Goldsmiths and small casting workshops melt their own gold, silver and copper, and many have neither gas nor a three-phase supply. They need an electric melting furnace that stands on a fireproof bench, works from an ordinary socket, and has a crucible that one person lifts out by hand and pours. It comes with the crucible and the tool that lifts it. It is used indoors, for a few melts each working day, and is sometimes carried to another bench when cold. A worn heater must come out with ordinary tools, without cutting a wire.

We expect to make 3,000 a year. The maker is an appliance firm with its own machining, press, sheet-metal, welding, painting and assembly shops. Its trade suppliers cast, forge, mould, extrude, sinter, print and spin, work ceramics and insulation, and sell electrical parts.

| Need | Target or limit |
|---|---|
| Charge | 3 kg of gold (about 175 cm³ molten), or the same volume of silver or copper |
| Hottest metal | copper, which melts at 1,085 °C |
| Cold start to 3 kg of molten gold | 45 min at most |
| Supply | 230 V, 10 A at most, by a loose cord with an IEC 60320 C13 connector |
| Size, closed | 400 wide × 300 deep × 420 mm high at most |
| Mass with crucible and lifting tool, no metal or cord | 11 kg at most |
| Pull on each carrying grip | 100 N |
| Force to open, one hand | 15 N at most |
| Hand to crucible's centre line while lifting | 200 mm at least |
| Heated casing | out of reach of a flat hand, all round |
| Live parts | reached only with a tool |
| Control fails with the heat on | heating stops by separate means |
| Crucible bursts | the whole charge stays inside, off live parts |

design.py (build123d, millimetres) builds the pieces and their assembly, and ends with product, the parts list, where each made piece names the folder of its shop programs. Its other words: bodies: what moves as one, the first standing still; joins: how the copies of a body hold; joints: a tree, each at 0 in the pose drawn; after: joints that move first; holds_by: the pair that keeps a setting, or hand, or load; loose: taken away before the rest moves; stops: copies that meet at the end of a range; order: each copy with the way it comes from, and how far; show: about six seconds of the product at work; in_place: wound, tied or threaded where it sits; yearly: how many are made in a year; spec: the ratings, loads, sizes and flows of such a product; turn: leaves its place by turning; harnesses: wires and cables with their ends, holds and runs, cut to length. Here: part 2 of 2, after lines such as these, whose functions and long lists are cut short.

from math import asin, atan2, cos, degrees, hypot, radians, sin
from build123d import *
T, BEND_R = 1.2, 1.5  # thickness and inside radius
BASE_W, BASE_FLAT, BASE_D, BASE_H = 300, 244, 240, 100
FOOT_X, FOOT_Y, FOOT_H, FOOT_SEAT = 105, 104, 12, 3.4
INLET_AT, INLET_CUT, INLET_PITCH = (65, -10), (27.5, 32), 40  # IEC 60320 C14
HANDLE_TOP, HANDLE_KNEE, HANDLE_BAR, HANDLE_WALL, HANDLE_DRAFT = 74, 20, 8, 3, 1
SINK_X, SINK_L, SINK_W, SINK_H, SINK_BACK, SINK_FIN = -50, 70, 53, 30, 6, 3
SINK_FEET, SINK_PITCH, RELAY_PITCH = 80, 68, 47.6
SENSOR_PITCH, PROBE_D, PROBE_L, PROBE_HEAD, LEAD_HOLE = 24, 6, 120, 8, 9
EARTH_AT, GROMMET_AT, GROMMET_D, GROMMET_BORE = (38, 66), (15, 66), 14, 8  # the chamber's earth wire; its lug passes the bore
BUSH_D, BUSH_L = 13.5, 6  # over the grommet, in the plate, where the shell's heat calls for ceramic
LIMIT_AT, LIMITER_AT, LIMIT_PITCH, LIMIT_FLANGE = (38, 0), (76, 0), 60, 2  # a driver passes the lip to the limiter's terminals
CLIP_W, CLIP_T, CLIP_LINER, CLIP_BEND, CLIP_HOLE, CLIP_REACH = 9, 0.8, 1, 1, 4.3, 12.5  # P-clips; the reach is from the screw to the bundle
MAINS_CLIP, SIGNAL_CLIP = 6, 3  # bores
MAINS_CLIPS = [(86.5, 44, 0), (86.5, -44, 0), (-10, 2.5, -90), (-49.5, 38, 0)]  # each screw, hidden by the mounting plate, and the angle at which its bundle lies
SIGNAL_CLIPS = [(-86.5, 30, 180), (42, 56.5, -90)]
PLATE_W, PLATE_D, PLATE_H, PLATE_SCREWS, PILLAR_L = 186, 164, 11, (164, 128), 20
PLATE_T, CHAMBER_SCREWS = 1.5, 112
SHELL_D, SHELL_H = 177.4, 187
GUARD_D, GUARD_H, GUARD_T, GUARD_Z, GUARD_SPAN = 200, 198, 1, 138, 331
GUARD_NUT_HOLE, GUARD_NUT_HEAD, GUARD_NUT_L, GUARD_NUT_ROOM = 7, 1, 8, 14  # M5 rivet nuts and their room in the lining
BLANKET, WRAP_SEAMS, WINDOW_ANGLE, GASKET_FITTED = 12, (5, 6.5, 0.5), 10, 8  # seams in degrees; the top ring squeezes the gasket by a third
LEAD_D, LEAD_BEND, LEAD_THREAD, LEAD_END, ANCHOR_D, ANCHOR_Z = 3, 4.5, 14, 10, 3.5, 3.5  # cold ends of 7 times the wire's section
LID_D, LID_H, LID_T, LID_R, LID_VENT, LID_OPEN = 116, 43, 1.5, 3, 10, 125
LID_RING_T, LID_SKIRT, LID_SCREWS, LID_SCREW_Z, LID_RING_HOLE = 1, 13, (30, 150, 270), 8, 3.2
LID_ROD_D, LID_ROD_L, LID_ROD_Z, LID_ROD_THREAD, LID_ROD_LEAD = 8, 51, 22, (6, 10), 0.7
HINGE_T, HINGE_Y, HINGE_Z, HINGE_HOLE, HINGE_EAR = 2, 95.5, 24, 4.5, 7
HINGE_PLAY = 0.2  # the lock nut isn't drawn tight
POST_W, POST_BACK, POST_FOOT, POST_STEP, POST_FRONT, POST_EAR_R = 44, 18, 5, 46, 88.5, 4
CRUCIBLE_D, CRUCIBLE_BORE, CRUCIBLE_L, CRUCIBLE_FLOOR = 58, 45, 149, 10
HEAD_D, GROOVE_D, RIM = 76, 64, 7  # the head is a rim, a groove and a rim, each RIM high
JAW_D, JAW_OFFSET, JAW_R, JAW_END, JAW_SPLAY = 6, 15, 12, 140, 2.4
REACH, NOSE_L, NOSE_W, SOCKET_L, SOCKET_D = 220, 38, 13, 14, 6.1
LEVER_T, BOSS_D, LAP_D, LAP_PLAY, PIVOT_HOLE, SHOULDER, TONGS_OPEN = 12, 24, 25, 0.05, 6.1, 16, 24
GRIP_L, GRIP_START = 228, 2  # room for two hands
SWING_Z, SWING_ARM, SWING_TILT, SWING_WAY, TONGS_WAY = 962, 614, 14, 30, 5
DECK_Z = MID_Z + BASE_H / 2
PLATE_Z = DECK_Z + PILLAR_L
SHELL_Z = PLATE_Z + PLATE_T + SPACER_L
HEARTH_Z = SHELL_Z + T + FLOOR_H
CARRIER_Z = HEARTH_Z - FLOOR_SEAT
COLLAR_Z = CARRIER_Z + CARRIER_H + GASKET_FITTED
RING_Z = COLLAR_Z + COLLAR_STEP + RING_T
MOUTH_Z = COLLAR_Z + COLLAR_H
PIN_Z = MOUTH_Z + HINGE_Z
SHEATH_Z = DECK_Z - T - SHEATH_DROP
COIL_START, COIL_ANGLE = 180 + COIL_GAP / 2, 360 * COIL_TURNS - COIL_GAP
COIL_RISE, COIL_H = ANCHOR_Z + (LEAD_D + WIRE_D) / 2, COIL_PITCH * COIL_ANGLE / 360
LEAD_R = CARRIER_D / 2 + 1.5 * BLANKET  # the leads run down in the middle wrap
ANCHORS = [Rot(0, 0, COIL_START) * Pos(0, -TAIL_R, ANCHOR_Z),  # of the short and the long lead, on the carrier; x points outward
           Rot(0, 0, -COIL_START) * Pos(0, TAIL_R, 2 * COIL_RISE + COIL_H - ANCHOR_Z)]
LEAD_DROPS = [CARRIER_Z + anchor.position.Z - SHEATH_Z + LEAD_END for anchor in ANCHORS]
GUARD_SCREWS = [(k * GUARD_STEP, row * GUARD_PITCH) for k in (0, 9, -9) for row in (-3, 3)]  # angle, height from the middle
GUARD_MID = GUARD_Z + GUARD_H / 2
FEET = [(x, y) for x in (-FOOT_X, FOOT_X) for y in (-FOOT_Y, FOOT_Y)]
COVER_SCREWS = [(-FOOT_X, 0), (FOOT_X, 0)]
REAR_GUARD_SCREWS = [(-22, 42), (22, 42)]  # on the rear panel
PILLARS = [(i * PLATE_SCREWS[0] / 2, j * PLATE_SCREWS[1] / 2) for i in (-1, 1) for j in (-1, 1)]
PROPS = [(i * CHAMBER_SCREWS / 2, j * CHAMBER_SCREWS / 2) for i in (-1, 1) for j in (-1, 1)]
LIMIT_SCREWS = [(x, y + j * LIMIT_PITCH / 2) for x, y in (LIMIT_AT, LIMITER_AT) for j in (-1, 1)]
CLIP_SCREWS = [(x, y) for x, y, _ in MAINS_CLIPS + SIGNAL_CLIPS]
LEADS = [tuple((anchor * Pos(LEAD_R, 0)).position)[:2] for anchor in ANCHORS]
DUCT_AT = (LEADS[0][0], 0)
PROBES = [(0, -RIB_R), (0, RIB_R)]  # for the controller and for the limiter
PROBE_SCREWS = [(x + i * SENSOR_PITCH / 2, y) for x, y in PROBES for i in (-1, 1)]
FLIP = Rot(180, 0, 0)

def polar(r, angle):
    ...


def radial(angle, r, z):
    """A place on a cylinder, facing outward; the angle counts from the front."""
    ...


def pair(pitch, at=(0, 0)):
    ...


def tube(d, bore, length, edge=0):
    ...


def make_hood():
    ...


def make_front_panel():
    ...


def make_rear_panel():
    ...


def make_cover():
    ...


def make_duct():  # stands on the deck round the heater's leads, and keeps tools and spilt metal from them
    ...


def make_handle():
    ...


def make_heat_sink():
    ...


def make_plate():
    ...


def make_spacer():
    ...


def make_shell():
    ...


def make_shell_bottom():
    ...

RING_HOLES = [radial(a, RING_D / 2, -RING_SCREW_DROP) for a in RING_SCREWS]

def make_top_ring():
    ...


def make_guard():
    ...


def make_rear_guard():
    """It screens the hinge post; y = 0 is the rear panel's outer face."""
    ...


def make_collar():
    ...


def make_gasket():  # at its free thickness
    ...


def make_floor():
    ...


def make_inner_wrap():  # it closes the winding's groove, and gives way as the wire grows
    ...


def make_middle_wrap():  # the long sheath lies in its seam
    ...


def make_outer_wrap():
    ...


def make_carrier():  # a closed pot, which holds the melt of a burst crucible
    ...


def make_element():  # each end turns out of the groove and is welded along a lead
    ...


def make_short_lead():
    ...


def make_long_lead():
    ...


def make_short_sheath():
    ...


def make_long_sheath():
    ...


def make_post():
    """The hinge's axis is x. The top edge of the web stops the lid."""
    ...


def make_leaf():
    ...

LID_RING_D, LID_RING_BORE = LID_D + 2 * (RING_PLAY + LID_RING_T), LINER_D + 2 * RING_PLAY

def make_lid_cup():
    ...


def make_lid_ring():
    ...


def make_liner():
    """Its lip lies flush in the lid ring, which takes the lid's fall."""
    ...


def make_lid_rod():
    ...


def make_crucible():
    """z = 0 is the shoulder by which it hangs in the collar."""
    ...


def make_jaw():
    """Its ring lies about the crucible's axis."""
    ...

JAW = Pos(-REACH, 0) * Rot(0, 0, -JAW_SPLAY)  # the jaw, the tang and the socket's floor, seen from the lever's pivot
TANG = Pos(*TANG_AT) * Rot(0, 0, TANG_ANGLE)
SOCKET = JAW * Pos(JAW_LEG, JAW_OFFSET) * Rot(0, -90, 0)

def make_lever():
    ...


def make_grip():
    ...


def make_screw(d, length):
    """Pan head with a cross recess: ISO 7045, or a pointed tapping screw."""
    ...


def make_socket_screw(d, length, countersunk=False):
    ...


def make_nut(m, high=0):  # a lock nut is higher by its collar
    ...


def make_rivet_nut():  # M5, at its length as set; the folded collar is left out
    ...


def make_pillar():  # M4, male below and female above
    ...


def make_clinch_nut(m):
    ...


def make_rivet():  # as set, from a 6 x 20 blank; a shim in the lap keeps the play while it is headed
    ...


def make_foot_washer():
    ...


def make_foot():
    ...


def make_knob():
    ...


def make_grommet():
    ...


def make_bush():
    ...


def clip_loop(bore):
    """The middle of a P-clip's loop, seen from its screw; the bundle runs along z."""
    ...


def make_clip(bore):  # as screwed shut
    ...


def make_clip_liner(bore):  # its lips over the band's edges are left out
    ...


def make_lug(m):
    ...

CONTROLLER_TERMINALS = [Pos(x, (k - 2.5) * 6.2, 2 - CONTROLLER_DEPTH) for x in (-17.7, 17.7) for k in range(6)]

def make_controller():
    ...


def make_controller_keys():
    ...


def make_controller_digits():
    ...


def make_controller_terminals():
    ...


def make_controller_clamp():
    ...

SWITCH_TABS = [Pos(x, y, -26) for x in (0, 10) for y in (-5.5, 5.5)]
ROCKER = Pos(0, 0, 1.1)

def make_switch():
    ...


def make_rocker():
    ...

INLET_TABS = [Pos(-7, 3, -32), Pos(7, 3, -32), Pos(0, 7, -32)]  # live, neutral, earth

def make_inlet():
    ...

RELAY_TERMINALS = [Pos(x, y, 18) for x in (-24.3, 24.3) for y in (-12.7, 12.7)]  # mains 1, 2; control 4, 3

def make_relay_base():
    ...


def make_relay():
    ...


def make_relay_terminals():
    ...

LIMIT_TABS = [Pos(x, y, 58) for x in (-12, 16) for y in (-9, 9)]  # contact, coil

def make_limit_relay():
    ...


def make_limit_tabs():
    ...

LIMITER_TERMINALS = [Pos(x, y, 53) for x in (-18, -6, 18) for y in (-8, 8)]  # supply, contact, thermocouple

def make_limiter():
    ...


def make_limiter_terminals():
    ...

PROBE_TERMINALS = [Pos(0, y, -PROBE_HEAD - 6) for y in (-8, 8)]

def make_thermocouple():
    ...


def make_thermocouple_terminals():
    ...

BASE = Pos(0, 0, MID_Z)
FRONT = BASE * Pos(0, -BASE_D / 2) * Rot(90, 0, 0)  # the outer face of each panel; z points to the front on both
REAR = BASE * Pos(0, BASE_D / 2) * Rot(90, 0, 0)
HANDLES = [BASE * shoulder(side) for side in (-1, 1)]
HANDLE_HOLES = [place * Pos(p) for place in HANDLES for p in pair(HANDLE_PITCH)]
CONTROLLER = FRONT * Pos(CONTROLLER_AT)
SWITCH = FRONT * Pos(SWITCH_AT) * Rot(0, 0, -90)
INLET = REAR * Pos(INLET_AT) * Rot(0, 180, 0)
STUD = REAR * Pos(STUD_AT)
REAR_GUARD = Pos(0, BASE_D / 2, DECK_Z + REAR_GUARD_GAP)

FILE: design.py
SINK = BASE * Pos(SINK_X, BASE_D / 2 - T)
RELAY = SINK * Pos(0, -SINK_H) * Rot(90, 0, -90)
SENSORS = [Pos(*p, DECK_Z - T) for p in PROBES]
LIMIT, LIMITER = [Pos(*p, DECK_Z - T) * Rot(0, 0, 90) * FLIP for p in (LIMIT_AT, LIMITER_AT)]
CARRIER = Pos(0, 0, CARRIER_Z)
TERMINALS = [Pos(*p, SHEATH_Z) * FLIP for p in LEADS]  # down from each sheath: nut, lug, spring washer, nut
LEAD_LUGS = [p * Pos(0, 0, 2.4) for p in TERMINALS]
GUARD_NUTS = [radial(a, SHELL_D / 2, GUARD_MID + z) for a, z in GUARD_SCREWS]
LUGS = [STUD * Pos(0, 0, T + 3.2), STUD * Pos(0, 0, T + 9.7) * Rot(0, 0, 90),  # on the stud: nut, inlet's lug, plain and spring washer, nut, chamber's lug, lock nut
        Pos(*EARTH_AT, SHELL_Z) * Rot(0, 180, 0)]
CLIPS = [Pos(x, y, DECK_Z - T) * Rot(0, 0, angle) * FLIP for x, y, angle in MAINS_CLIPS + SIGNAL_CLIPS]
MAINS_SEATS, SIGNAL_SEATS = CLIPS[:len(MAINS_CLIPS)], CLIPS[len(MAINS_CLIPS):]
PIN = Pos(0, HINGE_Y, PIN_Z)
LID = PIN * Rot(-LID_OPEN, 0, 0) * Pos(0, -HINGE_Y, -HINGE_Z)
LID_ROD = LID * Pos(LID_D / 2 + LID_ROD_L, 0, LID_ROD_Z) * Rot(0, 90, 0)
LID_SCREW_PLACES = [LID * radial(a, LID_RING_D / 2, LID_SCREW_Z) for a in LID_SCREWS]
CRUCIBLE = Pos(0, 0, SWING_Z) * Rot(0, 0, SWING_WAY) * Rot(0, -SWING_TILT, 0) * Pos(0, 0, -SWING_ARM)
TONGS = CRUCIBLE * Rot(0, 0, TONGS_WAY) * Pos(REACH, 0, 2 * RIM - JAW_D / 2)
LEVERS = [TONGS, TONGS * FLIP]
GRIP = TANG * Pos(GRIP_START, 0) * Rot(0, 90, 90)

if __name__ == "__main__":
    handle, spacer, lever, jaw, grip = make_handle(), make_spacer(), make_lever(), make_jaw(), make_grip()
    foot, lug, m3_nut, m4_nut, m4_screw = make_foot(), make_lug(4), make_clinch_nut(3), make_clinch_nut(4), make_screw(4, 10)
    assembly = Compound(children=[
        BASE * make_hood(),  # Hood-1
        FRONT * Pos(0, 0, -T) * make_front_panel(),  # Front panel-1
        REAR * make_rear_panel(),  # Rear panel-1
        Pos(*DUCT_AT, DECK_Z) * make_duct(),  # Duct-1
        *[Pos(*p, FOOT_H + 2 * T) * m4_nut for p in FEET + COVER_SCREWS],  # Lip nut
        *[Pos(*p, DECK_Z - T) * FLIP * m4_nut for p in PILLARS],  # Deck nut
        *[Pos(*p, DECK_Z) * m3_nut for p in PROBE_SCREWS],  # Probe nut
        *[Pos(*p, DECK_Z) * m4_nut for p in LIMIT_SCREWS],  # Limit nut
        *[REAR * Pos(*p, T) * m3_nut for p in pair(INLET_PITCH, INLET_AT)],  # Inlet nut
        *[p * Pos(0, 0, -T) * FLIP * make_clinch_nut(6) for p in HANDLE_HOLES],  # Handle nut
        *[p * handle for p in HANDLES],  # Handle
        *[p * Pos(0, 0, HANDLE_WALL) * make_socket_screw(6, 10) for p in HANDLE_HOLES],  # Handle screw
        Pos(0, 0, FOOT_H) * make_cover(),  # Cover-1
        *[Pos(*p, FOOT_H) * FLIP * make_screw(4, 6) for p in COVER_SCREWS],  # Cover screw
        *[Pos(*p, FOOT_H) * foot for p in FEET],  # Foot
        *[Pos(*p, FOOT_H) * make_foot_washer() for p in FEET],  # Foot washer
        *[Pos(*p, FOOT_H - FOOT_SEAT) * FLIP * m4_screw for p in FEET],  # Foot screw
        CONTROLLER * make_controller(),  # Controller-1
        CONTROLLER * make_controller_keys(),  # Controller keys-1
        CONTROLLER * make_controller_digits(),  # Controller digits-1
        CONTROLLER * make_controller_terminals(),  # Controller terminals-1
        CONTROLLER * Pos(0, 0, -T) * make_controller_clamp(),  # Controller clamp-1
        SWITCH * make_switch(),  # Switch-1
        SWITCH * ROCKER * Rot(0, -8, 0) * make_rocker(),  # Rocker-1
        INLET * make_inlet(),  # Inlet-1
        *[INLET * Pos(*p, 3) * make_socket_screw(3, 10, True) for p in pair(INLET_PITCH)],  # Inlet screw
        STUD * FLIP * make_screw(4, 20),  # Earth stud-1
        *[STUD * Pos(0, 0, T + z) * make_nut(4) for z in (0, 6.5)],  # Earth nut
        LUGS[1] * Pos(0, 0, 1.6) * make_nut(4, 5),  # Earth lock nut-1
        *[p * lug for p in LUGS],  # Earth lug
        LUGS[0] * Pos(0, 0, 1.6) * tube(9, 4.3, 0.8),  # Stud washer-1
        *[p * tube(7.6, 4.1, 0.9) for p in (LUGS[0] * Pos(0, 0, 2.4), LUGS[2] * Pos(0, 0, 1.6))],  # Earth washer
        LUGS[2] * Pos(0, 0, 2.5) * make_screw(4, 6),  # Earth screw-1
        SINK * make_heat_sink(),  # Heat sink-1
        *[REAR * Pos(p) * FLIP * make_screw(4, 8) for p in pair(SINK_PITCH, (SINK_X, 0))],  # Sink screw
        RELAY * make_relay_base(),  # Relay base-1
        RELAY * make_relay(),  # Relay-1
        RELAY * make_relay_terminals(),  # Relay terminals-1
        *[RELAY * Pos(*p, 3) * m4_screw for p in pair(RELAY_PITCH)],  # Relay screw
        LIMIT * make_limit_relay(),  # Limit relay-1
        LIMIT * make_limit_tabs(),  # Limit relay tabs-1
        LIMITER * make_limiter(),  # Limiter-1
        LIMITER * make_limiter_terminals(),  # Limiter terminals-1
        *[Pos(*p, DECK_Z - T - LIMIT_FLANGE) * FLIP * make_screw(4, 6) for p in LIMIT_SCREWS],  # Limit screw
        *[p * make_thermocouple() for p in SENSORS],  # Thermocouple
        *[p * make_thermocouple_terminals() for p in SENSORS],  # Thermocouple terminals
        *[Pos(*p, DECK_Z - T - PROBE_HEAD) * FLIP * make_screw(3, 12) for p in PROBE_SCREWS],  # Probe screw
        Pos(*GROMMET_AT, DECK_Z) * make_grommet(),  # Grommet-1
        Pos(*GROMMET_AT, PLATE_Z + PLATE_T) * make_bush(),  # Bush-1
        Pos(*GROMMET_AT, PLATE_Z) * FLIP * tube(20, BUSH_D, 0.3),  # Bush ring-1
        *[Pos(*p, DECK_Z) * m4_nut for p in CLIP_SCREWS],  # Clip nut
        *[p * make_clip(MAINS_CLIP) for p in MAINS_SEATS],  # Mains clip
        *[p * make_clip_liner(MAINS_CLIP) for p in MAINS_SEATS],  # Mains clip liner
        *[p * make_clip(SIGNAL_CLIP) for p in SIGNAL_SEATS],  # Signal clip
        *[p * make_clip_liner(SIGNAL_CLIP) for p in SIGNAL_SEATS],  # Signal clip liner
        *[p * Pos(0, 0, 2 * CLIP_T) * tube(9, 4.3, 0.8) for p in CLIPS],  # Clip washer
        *[p * Pos(0, 0, 2 * CLIP_T + 0.8) * make_socket_screw(4, 8) for p in CLIPS],  # Clip screw
        *[Pos(*p, DECK_Z) * make_pillar() for p in PILLARS],  # Pillar
        Pos(0, 0, PLATE_Z) * make_plate(),  # Mounting plate-1
        *[Pos(*p, PLATE_Z + PLATE_T) * make_screw(4, 8) for p in PILLARS],  # Plate screw
        *[Pos(*p, PLATE_Z + PLATE_T) * spacer for p in PROPS],  # Spacer
        *[Pos(*p, PLATE_Z) * FLIP * make_screw(4, 16) for p in PROPS],  # Chamber screw
        Pos(0, 0, SHELL_Z) * make_shell(),  # Shell-1
        Pos(0, 0, SHELL_Z) * make_shell_bottom(),  # Shell bottom-1
        *[Pos(*p, SHELL_Z + T) * m4_nut for p in (*PROPS, EARTH_AT)],  # Chamber nut
        Pos(0, 0, SHELL_Z + T) * make_floor(),  # Floor-1
        CARRIER * make_carrier(),  # Carrier-1
        CARRIER * Pos(0, 0, COIL_RISE) * Rot(0, 0, COIL_START) * make_element(),  # Element-1
        CARRIER * ANCHORS[0] * Pos(LEAD_R, 0) * make_short_lead(),  # Short lead-1
        CARRIER * ANCHORS[1] * Pos(LEAD_R, 0) * make_long_lead(),  # Long lead-1
        Pos(*LEADS[0], SHEATH_Z) * make_short_sheath(),  # Short sheath-1
        Pos(*LEADS[1], SHEATH_Z) * make_long_sheath(),  # Long sheath-1
        *[p * Pos(0, 0, z) * make_nut(3) for z in (0, 4.8) for p in TERMINALS],  # Lead nut
        *[p * make_lug(3) for p in LEAD_LUGS],  # Lead lug
        *[p * Pos(0, 0, 1.6) * tube(6.2, 3.1, 0.8) for p in LEAD_LUGS],  # Lead washer
        Pos(0, 0, HEARTH_Z) * make_inner_wrap(),  # Inner wrap-1
        Pos(0, 0, HEARTH_Z) * make_middle_wrap(),  # Middle wrap-1
        Pos(0, 0, HEARTH_Z) * make_outer_wrap(),  # Outer wrap-1
        Pos(0, 0, COLLAR_Z - GASKET_FITTED) * make_gasket(),  # Gasket-1
        Pos(0, 0, COLLAR_Z) * make_collar(),  # Collar-1
        Pos(0, 0, RING_Z) * make_top_ring(),  # Top ring-1
        *[Pos(0, 0, RING_Z) * p * make_screw(3.5, 9.5) for p in RING_HOLES],  # Ring screw
        *[p * make_rivet_nut() for p in GUARD_NUTS],  # Guard nut
        *[p * Pos(0, 0, GUARD_NUT_HEAD) * spacer for p in GUARD_NUTS],  # Spacer
        Pos(0, 0, GUARD_MID) * make_guard(),  # Guard-1
        *[radial(a, GUARD_D / 2, GUARD_MID + z) * make_screw(5, 20) for a, z in GUARD_SCREWS],  # Guard screw
        REAR_GUARD * make_rear_guard(),  # Rear guard-1
        *[REAR * Pos(*p, T) * m4_nut for p in REAR_GUARD_SCREWS],  # Rear guard nut
        *[REAR * Pos(*p, -T) * FLIP * make_screw(4, 6) for p in REAR_GUARD_SCREWS],  # Rear guard screw
        PIN * make_post(),  # Hinge post-1
        PIN * Pos(-POST_W / 2, 0) * Rot(0, -90, 0) * make_socket_screw(4, 50),  # Hinge screw-1
        PIN * Pos(POST_W / 2 + HINGE_PLAY, 0) * Rot(0, 90, 0) * make_nut(4, 4.2),  # Hinge nut-1
        LID * Pos(0, HINGE_Y, HINGE_Z) * make_leaf(),  # Hinge leaf-1
        LID * Pos(0, 0, LID_H) * make_lid_cup(),  # Lid cup-1
        LID * make_liner(),  # Liner-1
        LID * FLIP * make_lid_ring(),  # Lid ring-1
        *[p * make_screw(2.9, 6.5) for p in LID_SCREW_PLACES],  # Lid screw
        LID_ROD * make_lid_rod(),  # Lid rod-1
        LID_ROD * make_knob(),  # Knob-1
        CRUCIBLE * make_crucible(),  # Crucible-1
        *[p * lever for p in LEVERS],  # Tong lever
        *[p * JAW * jaw for p in LEVERS],  # Jaw
        *[p * GRIP * grip for p in LEVERS],  # Grip
        TONGS * Pos(0, 0, LEVER_T / 2) * make_rivet(),  # Rivet-1
    ])


# ---- The product ----

UP, DOWN, AHEAD, BEHIND, LEFT, RIGHT = [0, 0, 1], [0, 0, -1], [0, -1, 0], [0, 1, 0], [-1, 0, 0], [1, 0, 0]
ORANGE = "#f0561e paint"
# The grades that are ordered for the hot zone
FELT_GRADE = "needled ceramic fibre blanket, 128 kg/m3, 1400 C"
CARRIER_GRADE = "porous alumina-mullite, IEC 60672 C530, 1350 C"  # unlike dense alumina, it bears thermal shock
COLLAR_GRADE = "dense and hardened, 600 kg/m3, 1400 C"


def copies(name, last, first=1):
    return [f"{name}-{k}" for k in range(first, last + 1)]


def point(place):
    return list(place.position)


def way(place, direction=(0, 0, 1)):
    return list((place * Pos(direction)).position - place.position)


def put(names, come, travel=30):
    return {"put": [names] if isinstance(names, str) else names, "from": come, "travel": travel}


def onto_stud(*names):
    return [{"put": [name], "path": [[0, -30, 0], [0, 0, -90]]} for name in names]


def made(name, material, finish, **more):
    return {name: {"folder": name.lower().replace(" ", "_"), "material": material, "finish": finish, **more}}


def unit(bought, *parts):
    return {name: {"bought": bought, "material": material, "finish": finish, "grams": grams} for name, material, finish, grams in parts}


def terminals(on, by, out, row, **pins):
    """Wire ends of one kind at the pins of a unit; row lies along a tab's width, or along a screw."""
    middle = sum((place.position for place in pins.values()), Vector()) / len(pins)
    return {"on": on, "by": by, "at": list(middle), "out": out, "row": row, "pins": {pin: point(place) for pin, place in pins.items()}}


def lug_end(on, lug, m, place):
    return {"on": on, "drawn": lug, "by": f"ring M{m}", "at": point(place * BARREL), "out": way(place, RIGHT), "row": way(place)}


def clip_holds(name, bore, seats):
    return [{"by": f"{name}-{k + 1}", "at": point(seat * clip_loop(bore)), "along": way(seat * clip_loop(bore))} for k, seat in enumerate(seats)]


def past(stop, length=0, **lane):
    """A corner of a run, so far straight on from an end or a hold; x, y or z sets it over into a lane."""
    corner = Vector(stop["at"]) + Vector(stop.get("out") or stop["along"]).normalized() * length
    return [lane.get(axis, value) for axis, value in zip("xyz", corner)]


def dressed(*via, **more):
    return {"via": list(via), "dressed": True, **more}


# The wiring
POWER, CONTROL, SIGNAL = "1.5 mm2 silicone", "0.75 mm2 silicone", "0.5 mm2 PTFE 600 V"
HOT, GLASS = "1.5 mm2 PTFE nickel-plated", "white sleeve"  # wire for 260 C, in a sleeve of braided glass fibre
EXTENSION = "0.5 mm2 PTFE type KX thermocouple"  # IEC 60584-3: green is plus, white is minus
SPADE, FORK = "spade 6.3", "fork M3"  # both insulated; no crimp takes more than two wires
BARREL = Pos(14, 0, 2.1)
SPADE_OUT, FORK_OUT, LUG_OUT, CLIP_OUT = 26, 19, 13, 18  # from each to the wire's first corner
LOOM_Y, RISER_X, RELAY_Y = -36.5, 12, 69.3  # the loom crosses in line with the controller's forks, rises to the deck, and ends over the relay's rings

INLET_MAINS = terminals("Inlet-1", SPADE, AHEAD, UP, L=INLET * INLET_TABS[0], N=INLET * INLET_TABS[1])
INLET_EARTH = terminals("Inlet-1", SPADE, AHEAD, UP, PE=INLET * INLET_TABS[2])
SWITCH_IN = terminals("Switch-1", SPADE, BEHIND, RIGHT, L=SWITCH * SWITCH_TABS[3], N=SWITCH * SWITCH_TABS[2])
SWITCH_OUT = terminals("Switch-1", SPADE, BEHIND, RIGHT, L=SWITCH * SWITCH_TABS[1], N=SWITCH * SWITCH_TABS[0])
CONTACT = terminals("Limit relay tabs-1", SPADE, DOWN, RIGHT, COM=LIMIT * LIMIT_TABS[1], NO=LIMIT * LIMIT_TABS[0])
COIL_LIVE = terminals("Limit relay tabs-1", SPADE, DOWN, RIGHT, A1=LIMIT * LIMIT_TABS[3])
COIL_NEUTRAL = terminals("Limit relay tabs-1", SPADE, DOWN, RIGHT, A2=LIMIT * LIMIT_TABS[2])
LIMITER_MAINS = terminals("Limiter terminals-1", FORK, AHEAD, DOWN, L=LIMITER * LIMITER_TERMINALS[1], N=LIMITER * LIMITER_TERMINALS[0])
LIMITER_TAP = terminals("Limiter terminals-1", FORK, RIGHT, DOWN, L=LIMITER * LIMITER_TERMINALS[1] * Pos(0, 0, 0.8))  # it lies on the loom's fork
TRIP_IN = terminals("Limiter terminals-1", FORK, RIGHT, DOWN, COM=LIMITER * LIMITER_TERMINALS[3])
TRIP_OUT = terminals("Limiter terminals-1", FORK, [-1, 1, 0], DOWN, NO=LIMITER * LIMITER_TERMINALS[2])
LIMITER_INPUT = terminals("Limiter terminals-1", FORK, BEHIND, DOWN, plus=LIMITER * LIMITER_TERMINALS[4], minus=LIMITER * LIMITER_TERMINALS[5])
PID_MAINS = terminals("Controller terminals-1", FORK, RIGHT, BEHIND, L=CONTROLLER * CONTROLLER_TERMINALS[6], N=CONTROLLER * CONTROLLER_TERMINALS[7])
PID_INPUT = terminals("Controller terminals-1", FORK, RIGHT, BEHIND, plus=CONTROLLER * CONTROLLER_TERMINALS[11], minus=CONTROLLER * CONTROLLER_TERMINALS[10])
PID_OUTPUT = terminals("Controller terminals-1", FORK, LEFT, BEHIND, plus=CONTROLLER * CONTROLLER_TERMINALS[0], minus=CONTROLLER * CONTROLLER_TERMINALS[1])
RELAY_OUT, RELAY_IN = [terminals("Relay terminals-1", "ring M4", UP, AHEAD, **{pin: RELAY * p}) for pin, p in zip(("T1", "T2"), RELAY_TERMINALS[:2])]
RELAY_MINUS, RELAY_PLUS = [terminals("Relay terminals-1", FORK, DOWN, AHEAD, **{pin: RELAY * p}) for pin, p in zip(("T4", "T3"), RELAY_TERMINALS[2:])]
FRONT_PROBE, REAR_PROBE = [terminals(f"Thermocouple terminals-{k + 1}", "screw", RIGHT, DOWN, plus=p * PROBE_TERMINALS[0], minus=p * PROBE_TERMINALS[1]) for k, p in enumerate(SENSORS)]
SHORT_LUG, LONG_LUG = [lug_end(on, f"Lead lug-{k + 1}", 3, LEAD_LUGS[k]) for k, on in enumerate(("Short lead-1", "Long lead-1"))]
INLET_LUG, BOND_LUG, SHELL_LUG = [lug_end(on, f"Earth lug-{k + 1}", 4, LUGS[k]) for k, on in enumerate(("Earth stud-1", "Earth stud-1", "Shell bottom-1"))]

INLET_CLIP, SWITCH_CLIP, HEATER_CLIP, RELAY_CLIP = clip_holds("Mains clip liner", MAINS_CLIP, MAINS_SEATS)
DRIVE_CLIP, PROBE_CLIP = clip_holds("Signal clip liner", SIGNAL_CLIP, SIGNAL_SEATS)
LIMITER_BRANCH = {"at": past(SWITCH_OUT, 38), "along": BEHIND}
CONTACT_BRANCH = {"at": past(CONTACT, SPADE_OUT, y=LOOM_Y), "along": LEFT}
PID_BRANCH = {"at": [RISER_X, LOOM_Y, 46], "along": UP}
DRIVE_BRANCH = {"at": [-76, RELAY_Y, 20], "along": RIGHT}

HARNESSES = [
    {"name": "Inlet earth", "after": "Earth lug-1", "ends": {"inlet": INLET_EARTH, "stud": INLET_LUG},
     "runs": [dressed("inlet", 92, past(INLET_EARTH, SPADE_OUT), past(INLET_EARTH, SPADE_OUT, x=42, z=72), past(INLET_LUG, LUG_OUT), "stud")],
     "wires": [["PE", "inlet.PE", "stud.1", f"{POWER} green-yellow"]]},
    {"name": "Chamber earth", "after": "Earth lug-3", "ends": {"stud": {**BOND_LUG, "after": "Earth lug-2"}, "shell": SHELL_LUG},
     "runs": [dressed("stud", 112, past(BOND_LUG, LUG_OUT), [*GROMMET_AT, 84], past(SHELL_LUG, 0, x=GROMMET_AT[0]), "shell", cover=GLASS)],
     "wires": [["PE", "stud.1", "shell.1", f"{HOT} green-yellow"]]},
    {"name": "Supply", "after": "Lead nut-4", "ends": {"inlet": INLET_MAINS, "switch": SWITCH_IN}, "holds": {"inlet clip": INLET_CLIP, "switch clip": SWITCH_CLIP},
     "runs": [dressed("inlet", 106, past(INLET_MAINS, SPADE_OUT), past(INLET_MAINS, SPADE_OUT, x=INLET_CLIP["at"][0]), past(INLET_CLIP, CLIP_OUT), "inlet clip", 88, "switch clip",
                      110, past(SWITCH_CLIP, -CLIP_OUT), past(SWITCH_IN, SPADE_OUT, x=SWITCH_CLIP["at"][0]), past(SWITCH_IN, SPADE_OUT), "switch", cover="ties")],
     "wires": [["L", "inlet.L", "switch.L", f"{POWER} brown", 7.9], ["N", "inlet.N", "switch.N", f"{POWER} blue", 7.9]]},
    {"name": "Main loom", "after": "Lead lug-2",
     "ends": {"switch": SWITCH_OUT, "limiter": LIMITER_MAINS, "contact": CONTACT, "coil": COIL_NEUTRAL, "controller": PID_MAINS,
              "relay in": RELAY_IN, "relay out": RELAY_OUT, "short lead": SHORT_LUG, "long lead": LONG_LUG},
     "holds": {"limiter branch": LIMITER_BRANCH, "contact branch": CONTACT_BRANCH, "controller branch": PID_BRANCH, "heater clip": HEATER_CLIP, "relay clip": RELAY_CLIP},
     "runs": [dressed("switch", 26, "limiter branch", 69, past(LIMITER_BRANCH, 15), past(CONTACT_BRANCH, -24), "contact branch",
                      40, past(CONTACT_BRANCH, x=RISER_X), "controller branch"),
              dressed("controller branch", 90, past(HEATER_CLIP, x=RISER_X, z=75), past(HEATER_CLIP, x=RISER_X), "heater clip", cover=GLASS),
              dressed("heater clip", 66, past(HEATER_CLIP, -CLIP_OUT), past(RELAY_CLIP, -CLIP_OUT), "relay clip", 36, past(RELAY_CLIP, y=RELAY_Y), "relay in"),
              ["limiter branch", 32, "limiter"],
              dressed("contact branch", 36, past(CONTACT, SPADE_OUT), "contact"),
              dressed("contact branch", 71, past(CONTACT, SPADE_OUT, x=20), past(COIL_NEUTRAL, SPADE_OUT), "coil"),
              dressed("controller branch", 46, past(PID_MAINS, x=RISER_X, y=LOOM_Y), "controller"),
              dressed("heater clip", 48, past(HEATER_CLIP, -10), past(SHORT_LUG, LUG_OUT), "short lead", cover=GLASS),
              dressed("long lead", 42, past(LONG_LUG, LUG_OUT), "relay clip", 50, past(RELAY_CLIP, 12), past(RELAY_CLIP, x=RELAY_OUT["at"][0], y=RELAY_Y), "relay out", cover=GLASS)],
     "wires": [["L1", "switch.L", "contact.COM", f"{POWER} brown", 7.9], ["L2", "contact.NO", "relay in.T2", f"{POWER} brown", 7.8],
               ["L3", "relay out.T1", "long lead.1", f"{HOT} brown", 7.8], ["N1", "short lead.1", "switch.N", f"{HOT} blue", 7.8],
               ["L1", "switch.L", "limiter.L", f"{CONTROL} brown", 0.03], ["L1", "contact.COM", "controller.L", f"{CONTROL} brown", 0.03],
               ["N1", "switch.N", "limiter.N", f"{CONTROL} blue", 0.05], ["N1", "limiter.N", "coil.A2", f"{CONTROL} blue", 0.04],
               ["N1", "coil.A2", "controller.N", f"{CONTROL} blue", 0.03]]},
    # The limiter's contact holds the limit relay in
    {"name": "Limiter link", "after": "Lead nut-4", "ends": {"supply": LIMITER_TAP, "trip": TRIP_IN}, "runs": [["supply", 45, "trip"]],
     "wires": [["L1", "supply.L", "trip.COM", f"{CONTROL} brown", 0.01]]},
    {"name": "Coil link", "after": "Limit screw-4", "ends": {"trip": TRIP_OUT, "coil": COIL_LIVE},
     "runs": [dressed("trip", 58, past(TRIP_OUT, FORK_OUT, z=57.5), past(COIL_LIVE, SPADE_OUT, x=60, y=3), past(COIL_LIVE, SPADE_OUT), "coil")],
     "wires": [["COIL", "trip.NO", "coil.A1", f"{CONTROL} black", 0.01]]},
    # Signals, each on a way of its own, apart from the mains
    {"name": "Relay drive", "after": "Lead nut-4", "ends": {"controller": PID_OUTPUT, "plus": RELAY_PLUS, "minus": RELAY_MINUS}, "holds": {"clip": DRIVE_CLIP, "branch": DRIVE_BRANCH},
     "runs": [dressed("controller", 103, past(PID_OUTPUT, x=DRIVE_CLIP["at"][0], y=LOOM_Y), past(DRIVE_CLIP, CLIP_OUT), "clip",
                      118, past(DRIVE_CLIP, -CLIP_OUT), past(DRIVE_BRANCH, -10), "branch", cover="grey sleeve"),
              dressed("branch", 45, past(DRIVE_BRANCH, x=RELAY_PLUS["at"][0]), "plus"), dressed("branch", 20, past(DRIVE_BRANCH, x=RELAY_MINUS["at"][0]), "minus")],
     "wires": [["SSR+", "controller.plus", "plus.T3", f"{SIGNAL} red", 0.012], ["SSR-", "controller.minus", "minus.T4", f"{SIGNAL} black", 0.012]]},
    {"name": "Control probe", "after": "Probe screw-4", "ends": {"probe": FRONT_PROBE, "controller": PID_INPUT},
     "runs": [dressed("probe", 90, past(FRONT_PROBE, 28), past(FRONT_PROBE, 28, z=82), past(PID_INPUT, 30), "controller", cover="green sleeve")],
     "wires": [["TC1+", "probe.plus", "controller.plus", f"{EXTENSION} green", 0], ["TC1-", "probe.minus", "controller.minus", f"{EXTENSION} white", 0]]},
    {"name": "Limit probe", "after": "Probe screw-4", "ends": {"probe": REAR_PROBE, "limiter": LIMITER_INPUT}, "holds": {"clip": PROBE_CLIP},
     "runs": [dressed("probe", 43, past(REAR_PROBE, 22), "clip", 84, past(PROBE_CLIP, CLIP_OUT), past(LIMITER_INPUT, 27), "limiter", cover="green sleeve")],
     "wires": [["TC2+", "probe.plus", "limiter.plus", f"{EXTENSION} green", 0], ["TC2-", "probe.minus", "limiter.minus", f"{EXTENSION} white", 0]]},
]

SEAT = MOUTH_Z - (SWING_Z - SWING_ARM)
LIFT = CRUCIBLE_L + SEAT + 10
RELEASE = 4  # degrees by which each jaw opens to let the crucible go

product = {
    "name": "Electric melting furnace, 3 kg, 1800 W",
    "yearly": 3000,
    "pieces": {
        **{k: v for name in ("Hood", "Front panel", "Rear panel", "Cover", "Mounting plate", "Shell", "Shell bottom", "Guard", "Rear guard",
                             "Hinge post", "Hinge leaf", "Lid cup", "Lid ring") for k, v in made(name, "steel DC01", ORANGE).items()},
        **made("Duct", "mild steel S235", ORANGE),
        **made("Lid rod", "stainless steel 304", ORANGE),  # it carries little heat to the knob
        **made("Top ring", "stainless steel 304", "stainless"),
        **made("Handle", "PA6-GF30", "black plastic"),
        **made("Heat sink", "aluminium 6063-T6", "aluminium"),
        **made("Spacer", "ceramic steatite", "white ceramic"),
        **made("Short sheath", "ceramic Al2O3", "white ceramic"),
        **made("Long sheath", "ceramic Al2O3", "white ceramic"),
        **made("Collar", "ceramic fibre board", "#ead9c2 ceramic", grade=COLLAR_GRADE),
        **made("Carrier", "ceramic Al2O3", "white ceramic", grade=CARRIER_GRADE),
        **made("Element", "kanthal FeCrAl", "steel"),
        **{k: v for name, drop in zip(("Short lead", "Long lead"), LEAD_DROPS) for k, v in made(name, "kanthal FeCrAl", "steel", threads=[
            {"male": True, "d": LEAD_D, "pitch": 0.5, "from": [0, 0, -drop], "to": [0, 0, LEAD_THREAD - drop]}]).items()},
        **{k: v for name in ("Floor", "Liner") for k, v in made(name, "ceramic fibre board", "white").items()},
        **{k: v for name in ("Inner wrap", "Middle wrap", "Outer wrap", "Gasket") for k, v in made(name, "felt", "white ceramic fibre", grade=FELT_GRADE).items()},
        **made("Crucible", "graphite", "#3c3c3e graphite"),
        **made("Tong lever", "steel C45", "nickel"),
        **made("Jaw", "alloy steel 42CrMo4", "nickel"),
        **made("Grip", "TPE", "#f5c02a plastic"),
        **{name: {"bought": size} for size, names in {
            "CLINCH M3": ("Probe nut", "Inlet nut"), "CLINCH M4": ("Lip nut", "Deck nut", "Limit nut", "Clip nut", "Chamber nut", "Rear guard nut"), "CLINCH M6": ("Handle nut",),
            "ISO7045 M3x12": ("Probe screw",), "ISO7045 M4x6": ("Earth screw", "Cover screw", "Limit screw", "Rear guard screw"),
            "ISO7045 M4x8": ("Sink screw", "Plate screw"), "ISO7045 M4x10": ("Foot screw", "Relay screw"), "ISO7045 M4x16": ("Chamber screw",),
            "ISO7045 M4x20": ("Earth stud",), "ISO7045 M5x20": ("Guard screw",), "ISO4762 M6x10": ("Handle screw",), "ISO10642 M3x10": ("Inlet screw",),
            "TAPPING 2.9x6.5": ("Lid screw",), "TAPPING 3.5x9.5": ("Ring screw",), "ISO4762 M4x8": ("Clip screw",), "ISO7089 M4": ("Clip washer", "Stud washer"),
            "ISO4032 M3": ("Lead nut",), "ISO4032 M4": ("Earth nut",), "ISO10511 M4": ("Earth lock nut",), "RIVET 6x12": ("Rivet",)}.items() for name in names},
        **unit("PID temperature controller, 48 x 48 front, type K input, SSR drive, alarm contact, 230 V 5 W", ("Controller", "abs", "black plastic", 110), ("Controller keys", "abs", "#5f8f8f plastic", 0.2),
               ("Controller digits", "acrylic", "red, lit", 0.2), ("Controller terminals", "zinc steel", "zinc steel", 6.6), ("Controller clamp", "abs", "grey plastic", 6)),
        **unit("lit 2-pole mains rocker switch 31 x 25 for 1.2 mm sheet, 16 A, 230 V", ("Switch", "pa66", "black plastic", 11.2), ("Rocker", "pc", "red plastic", 3.8)),
        **unit("IEC appliance inlet C14, 10 A, with fuse, screwed, 6.3 mm tabs", ("Inlet", "pa6", "black plastic", 18)),
        **unit("solid state relay 25 A, 24 to 380 V AC, control 3 to 32 V DC", ("Relay base", "aluminium", "aluminium", 20.5),
               ("Relay", "white plastic, potted", "white plastic", 75), ("Relay terminals", "brass", "nickel", 7.6)),
        **unit("flange-mounted power relay, 1 make contact 30 A 250 V, coil 230 V 2 W", ("Limit relay", "pbt", "black plastic", 86), ("Limit relay tabs", "brass", "tin", 1.9)),
        **unit("thermal cut-out: safety temperature limiter, type K input, trips at 1200 C and stays off until the mains is switched off, contact 5 A, 230 V 3 W",
               ("Limiter", "pc", "grey plastic", 90), ("Limiter terminals", "brass", "nickel", 4)),
        **unit("thermocouple type K, ceramic sheath 6 x 120 on a porcelain head, 1250 C", ("Thermocouple", "ceramic", "white ceramic", 26), ("Thermocouple terminals", "brass", "nickel", 3)),
        **unit("rubber foot 20 x 12, screw hole M4, 9 kg", ("Foot", "rubber", "black rubber", 3.4), ("Foot washer", "zinc steel", "zinc steel", 0.6)),
        **unit("silicone grommet for a 14 mm hole, 14 x 8, 1.2 mm panel", ("Grommet", "silicone", "black rubber", 1.1)),
        **unit("steatite lead-through bush for a 14 mm hole, bore 8, with its push-on spring ring", ("Bush", "ceramic", "white ceramic", 2.5), ("Bush ring", "stainless", "stainless", 0.4)),
        **unit("P-clip 6 mm, band 9 wide, silicone-lined steel for 200 C, M4", ("Mains clip", "zinc steel", "zinc steel", 2.9), ("Mains clip liner", "silicone", "black rubber", 0.3)),
        **unit("P-clip 3 mm, band 9 wide, silicone-lined steel for 200 C, M4", ("Signal clip", "zinc steel", "zinc steel", 2.5), ("Signal clip liner", "silicone", "black rubber", 0.2)),
        **unit("nickel-plated ring lug for 400 C, 2.5 mm2, M4 hole", ("Earth lug", "copper", "nickel", 1.2)),
        **unit("spring lock washer M4, DIN 127 B, 4.1 x 7.6 x 0.9, stainless", ("Earth washer", "stainless", "stainless", 0.186)),
        **unit("nickel-plated ring lug for 400 C, 2.5 mm2, M3 hole", ("Lead lug", "copper", "nickel", 1)),
        **unit("spring lock washer M3, DIN 127 B, 3.1 x 6.2 x 0.8, stainless", ("Lead washer", "stainless", "stainless", 0.11)),
        "Pillar": {"bought": "male-female hexagon standoff M4 x 20 + 8, 7 across flats, brass", "material": "brass", "finish": "brass", "grams": 7.21,
                   "threads": [{"male": True, "d": 4, "pitch": 0.7, "from": [0, 0, -1.05], "to": [0, 0, -8]},
                               {"male": False, "d": 4, "pitch": 0.7, "from": [0, 0, PILLAR_L], "to": [0, 0, PILLAR_L - 8]}]},
        "Guard nut": {"bought": "steel rivet nut M5 x 13 with flat head, as set in 1.2 mm sheet", "material": "zinc steel", "finish": "zinc steel", "grams": 1.96,
                      "threads": [{"male": False, "d": 5, "pitch": 0.8, "from": [0, 0, 5.5 - GUARD_NUT_L], "to": [0, 0, -GUARD_NUT_L]}]},
        "Hinge screw": {"bought": "ISO4762 M4x50", "finish": "zinc steel"},
        "Hinge nut": {"bought": "all-metal lock nut DIN 980 V M4", "material": "steel", "finish": "zinc steel", "grams": 0.9,
                      "threads": [{"male": False, "d": 4, "pitch": 0.7, "from": [0, 0, 0], "to": [0, 0, 4.2]}]},
        "Knob": {"bought": "phenolic ball knob 28 mm, black, on an M6 brass insert", "material": "bakelite", "finish": "polished black plastic", "grams": 15,
                 "threads": [{"male": False, "d": 6, "pitch": 1, "from": [0, 0, 0], "to": [0, 0, 13]}]},
    },

    "bodies": {
        "frame": ["Hood-1"],
        "lid": ["Hinge leaf-1", "Lid cup-1", "Liner-1", "Lid ring-1", *copies("Lid screw", 3), "Lid rod-1", "Knob-1"],
        "rocker": ["Rocker-1"],
        "crucible": ["Crucible-1"],
        "tongs": ["Tong lever-1", "Jaw-1", "Grip-1", "Rivet-1"],
        "jaw": ["Tong lever-2", "Jaw-2", "Grip-2"],
    },
    "joins": [
        ["Front panel-1", "Hood-1", "weld"], ["Rear panel-1", "Hood-1", "weld"],  # TIG corner seams, ground flush
        ["Duct-1", "Hood-1", "weld"],  # TIG, all round
        ["Shell bottom-1", "Shell-1", "weld"], ["Hinge post-1", "Shell-1", "weld"], ["Hinge leaf-1", "Lid cup-1", "weld"], ["Lid rod-1", "Lid cup-1", "weld"],  # TIG
        *[[nut, "Hood-1", "press"] for nut in copies("Lip nut", 6) + copies("Deck nut", 4) + copies("Probe nut", 4) + copies("Limit nut", 4) + copies("Clip nut", len(CLIPS)) + copies("Handle nut", 4)],
        *[[nut, "Rear panel-1", "press"] for nut in copies("Inlet nut", 2) + copies("Rear guard nut", 2)],
        *[[nut, "Shell bottom-1", "press"] for nut in copies("Chamber nut", 5)],
        *[[nut, "Shell-1", "crimp"] for nut in copies("Guard nut", 6)],
        ["Switch-1", "Front panel-1", "snap"],
        ["Element-1", "Carrier-1", "linked"],  # wound on it
        ["Element-1", "Short lead-1", "weld"], ["Element-1", "Long lead-1", "weld"],  # TIG
        *[[f"Jaw-{k}", f"Tong lever-{k}", "solder"] for k in (1, 2)],  # silver brazed by torch
        *[[f"Grip-{k}", f"Tong lever-{k}", "press"] for k in (1, 2)],  # stretched over the tang's beads
    ],
    "joints": [
        {"name": "lid", "type": "hinge", "on": "frame", "moves": "lid", "at": point(PIN), "axis": [1, 0, 0], "range": [0, LID_OPEN], "holds_by": "hand"},
        {"name": "switch", "type": "hinge", "on": "frame", "moves": "rocker", "at": point(SWITCH * ROCKER), "axis": [1, 0, 0], "range": [0, 16]},
        {"name": "carry", "type": "turn-slide", "on": "frame", "moves": "crucible", "at": [0, 0, SWING_Z], "axis": UP, "about": [*polar(1, SWING_WAY + 90), 0],
         "range": {"slide": [SEAT, LIFT + 200], "turn": [0, SWING_TILT]}, "after": {"carry.slide": LIFT}, "loose": True, "holds_by": "hand"},
        {"name": "tongs", "type": "turn-slide", "on": "crucible", "moves": "tongs", "at": point(TONGS), "axis": way(TONGS, (1, 0, 0)), "about": way(TONGS),
         "range": {"slide": [0, REACH], "turn": [-RELEASE, 0]}, "after": {"tongs.turn": -RELEASE, "jaw": 2 * RELEASE}, "loose": True, "holds_by": "hand"},
        {"name": "jaw", "type": "hinge", "on": "tongs", "moves": "jaw", "at": point(TONGS), "axis": way(TONGS), "range": [0, TONGS_OPEN], "holds_by": "hand"},  # empty, they shut 2 degrees further
    ],
    "stops": [
        {"joint": "lid", "at": 0, "between": ["Hinge leaf-1", "Hinge post-1"]},
        {"joint": "lid", "at": LID_OPEN, "between": ["Lid ring-1", "Collar-1"]},
        {"joint": "jaw", "at": 0, "between": ["Jaw-2", "Crucible-1"]},
        {"joint": "jaw", "at": TONGS_OPEN, "between": ["Tong lever-2", "Tong lever-1"]},
    ],
    "harnesses": HARNESSES,  # the detachable C13 cord is packed loose
    "order": [
        put("Hood-1", UP), put(copies("Lip nut", 6) + copies("Probe nut", 4) + copies("Limit nut", 4) + copies("Clip nut", len(CLIPS)), UP, 5), put(copies("Deck nut", 4), DOWN, 5),
        *[put(copies("Handle nut", 2 * k + 2, 2 * k + 1), way(p, DOWN), 5) for k, p in enumerate(HANDLES)],
        put("Duct-1", UP),
        {"group": "rear", "steps": [put("Rear panel-1", UP), put(copies("Inlet nut", 2) + copies("Rear guard nut", 2), AHEAD)]}, put("@rear", BEHIND), put("Front panel-1", AHEAD),
        *[step for k, p in enumerate(HANDLES) for step in (put(f"Handle-{k + 1}", way(p)), put(copies("Handle screw", 2 * k + 2, 2 * k + 1), way(p), 50))],
        put("Grommet-1", UP), put("Inlet-1", BEHIND, 40), put(copies("Inlet screw", 2) + ["Earth stud-1"], BEHIND),
        *onto_stud("Earth nut-1", "Earth lug-1", "Stud washer-1", "Earth washer-1", "Earth nut-2"),
        {"group": "relay", "steps": [put("Heat sink-1", UP), put(["Relay base-1", "Relay-1", "Relay terminals-1"], AHEAD), put(copies("Relay screw", 2), AHEAD)]},
        put("@relay", DOWN, 100), put(copies("Sink screw", 2), BEHIND),
        put(["Limiter-1", "Limiter terminals-1"], DOWN, 110), put(["Limit relay-1", "Limit relay tabs-1"], DOWN, 110),
        put(copies("Limit screw", 4), DOWN, 60),
        put(["Switch-1", "Rocker-1"], AHEAD, 40),
        put(["Controller-1", "Controller keys-1", "Controller digits-1", "Controller terminals-1"], AHEAD, 100), put("Controller clamp-1", BEHIND, 90),
        # The empty shell goes onto the base, over the duct, and its earth wire through bush and grommet
        {"group": "plate", "steps": [put("Mounting plate-1", UP), put("Bush-1", UP), put("Bush ring-1", DOWN)]},
        {"group": "chamber", "steps": [
            put("Shell bottom-1", UP), put(copies("Chamber nut", 5), UP), put("Shell-1", UP), put("Hinge post-1", BEHIND),
            put("Earth lug-3", DOWN), put("Earth washer-2", DOWN), put("Earth screw-1", DOWN),
            put(copies("Spacer", 4), DOWN), put("@plate", DOWN, 60), put(copies("Chamber screw", 4), DOWN)]},
        put(copies("Pillar", 4), UP), put("@chamber", UP, 50), put(copies("Plate screw", 4), UP),
        {"group": "heater", "steps": [
            put("Carrier-1", UP), put("Short lead-1", way(ANCHORS[0], (1, 0, 0))), put("Long lead-1", way(ANCHORS[1], (1, 0, 0))), {"put": ["Element-1"], "in_place": "wound"},
            put("Floor-1", DOWN, 100), *[put(f"{layer} wrap-1", UP, 160) for layer in ("Inner", "Middle", "Outer")]]},
        put("@heater", UP, 260), put("Gasket-1", UP, 60), put("Collar-1", UP, 60), put("Top ring-1", UP, 60),
        *[put(f"Ring screw-{k + 1}", way(p)) for k, p in enumerate(RING_HOLES)],
        # From below: the chamber's earth, sheaths and thermocouples
        *onto_stud("Earth lug-2", "Earth lock nut-1"),
        put(["Short sheath-1", "Long sheath-1"], DOWN, 300), put(copies("Lead nut", 2), DOWN),
        *[put([f"Thermocouple-{k}", f"Thermocouple terminals-{k}"], DOWN, 230) for k in (1, 2)], put(copies("Probe screw", 4), DOWN),
        # The harnesses go in; each clip is sprung over its bundle and screwed to the deck
        *[put(names, DOWN) for names in (copies("Lead lug", 2), copies("Lead washer", 2), copies("Lead nut", 4, 3))],
        *[{"put": [f"{kind} clip-{k + 1}", f"{kind} clip liner-{k + 1}"], "path": [[0, 0, -30], way(p, (-20, 0, 0)), [0, 0, -80]]}
          for kind, seats in (("Mains", MAINS_SEATS), ("Signal", SIGNAL_SEATS)) for k, p in enumerate(seats)],
        put(copies("Clip washer", len(CLIPS)), DOWN), put(copies("Clip screw", len(CLIPS)), DOWN),
        put("Cover-1", DOWN), put(copies("Cover screw", 2), DOWN),
        *[put([f"Foot-{k}", f"Foot washer-{k}"], DOWN) for k in range(1, 5)], put(copies("Foot screw", 4), DOWN),
        *[put(f"Guard nut-{k + 1}", way(p)) for k, p in enumerate(GUARD_NUTS)],
        # A dab of waterglass holds each spacer on its nut while the guard slides down over it
        *[put(f"Spacer-{k + 5}", way(p)) for k, p in enumerate(GUARD_NUTS)], put("Guard-1", UP, 240),
        *[put(f"Guard screw-{k + 1}", way(p)) for k, p in enumerate(GUARD_NUTS)],
        {"group": "lid", "steps": [
            put("Lid cup-1", UP), put("Hinge leaf-1", way(LID, BEHIND)), put("Lid rod-1", way(LID_ROD)), put("Liner-1", way(LID, DOWN), 50), put("Lid ring-1", way(LID, DOWN)),
            *[put(f"Lid screw-{k + 1}", way(p)) for k, p in enumerate(LID_SCREW_PLACES)], put("Knob-1", way(LID_ROD))]},
        put("@lid", UP), put("Hinge screw-1", [-1, 0, 0], 60), put("Hinge nut-1", [1, 0, 0]),
        put("Rear guard-1", BEHIND), put(copies("Rear guard screw", 2), BEHIND),
        *[{"group": f"half {k + 1}", "steps": [put(f"Tong lever-{k + 1}", UP), put(f"Jaw-{k + 1}", way(p * SOCKET)), put(f"Grip-{k + 1}", way(p * GRIP), 230)]} for k, p in enumerate(LEVERS)],
        {"group": "tongs", "steps": [put("@half 1", UP), {**put("@half 2", way(TONGS)), "turn": {"at": point(TONGS), "axis": way(TONGS), "angle": 10}}, put("Rivet-1", way(TONGS))]},
        put("Crucible-1", UP), put("@tongs", way(TONGS, (1, 0, 0)), 100),  # the hand opens the jaws to take the crucible
    ],
    "show": [
        {"move": {"carry.slide": LIFT}, "seconds": 0.6}, {"move": {"carry.turn": SWING_TILT}, "seconds": 0.7}, {"move": {"carry.slide": SEAT}, "seconds": 1},
        {"move": {"tongs.turn": -RELEASE, "jaw": 2 * RELEASE}, "seconds": 0.4}, {"move": {"tongs.slide": REACH}, "seconds": 0.7},
        {"move": {"lid": LID_OPEN}, "seconds": 1.2}, {"move": {"switch": 16}, "seconds": 0.3}, {"light": True, "seconds": 1.2},
    ],
    "spec": {
        "volts": 230, "watts": 1800, "hot": {"Element-1": 1290}, "grams": 9900,
        "mates": [["Front panel-1", "cutout 48"]],
        "loads": [{"on": f"Handle-{k}", "newtons": 100, "way": UP} for k in (1, 2)] + [{"on": "Crucible-1", "newtons": 30, "way": DOWN}],
    },
}
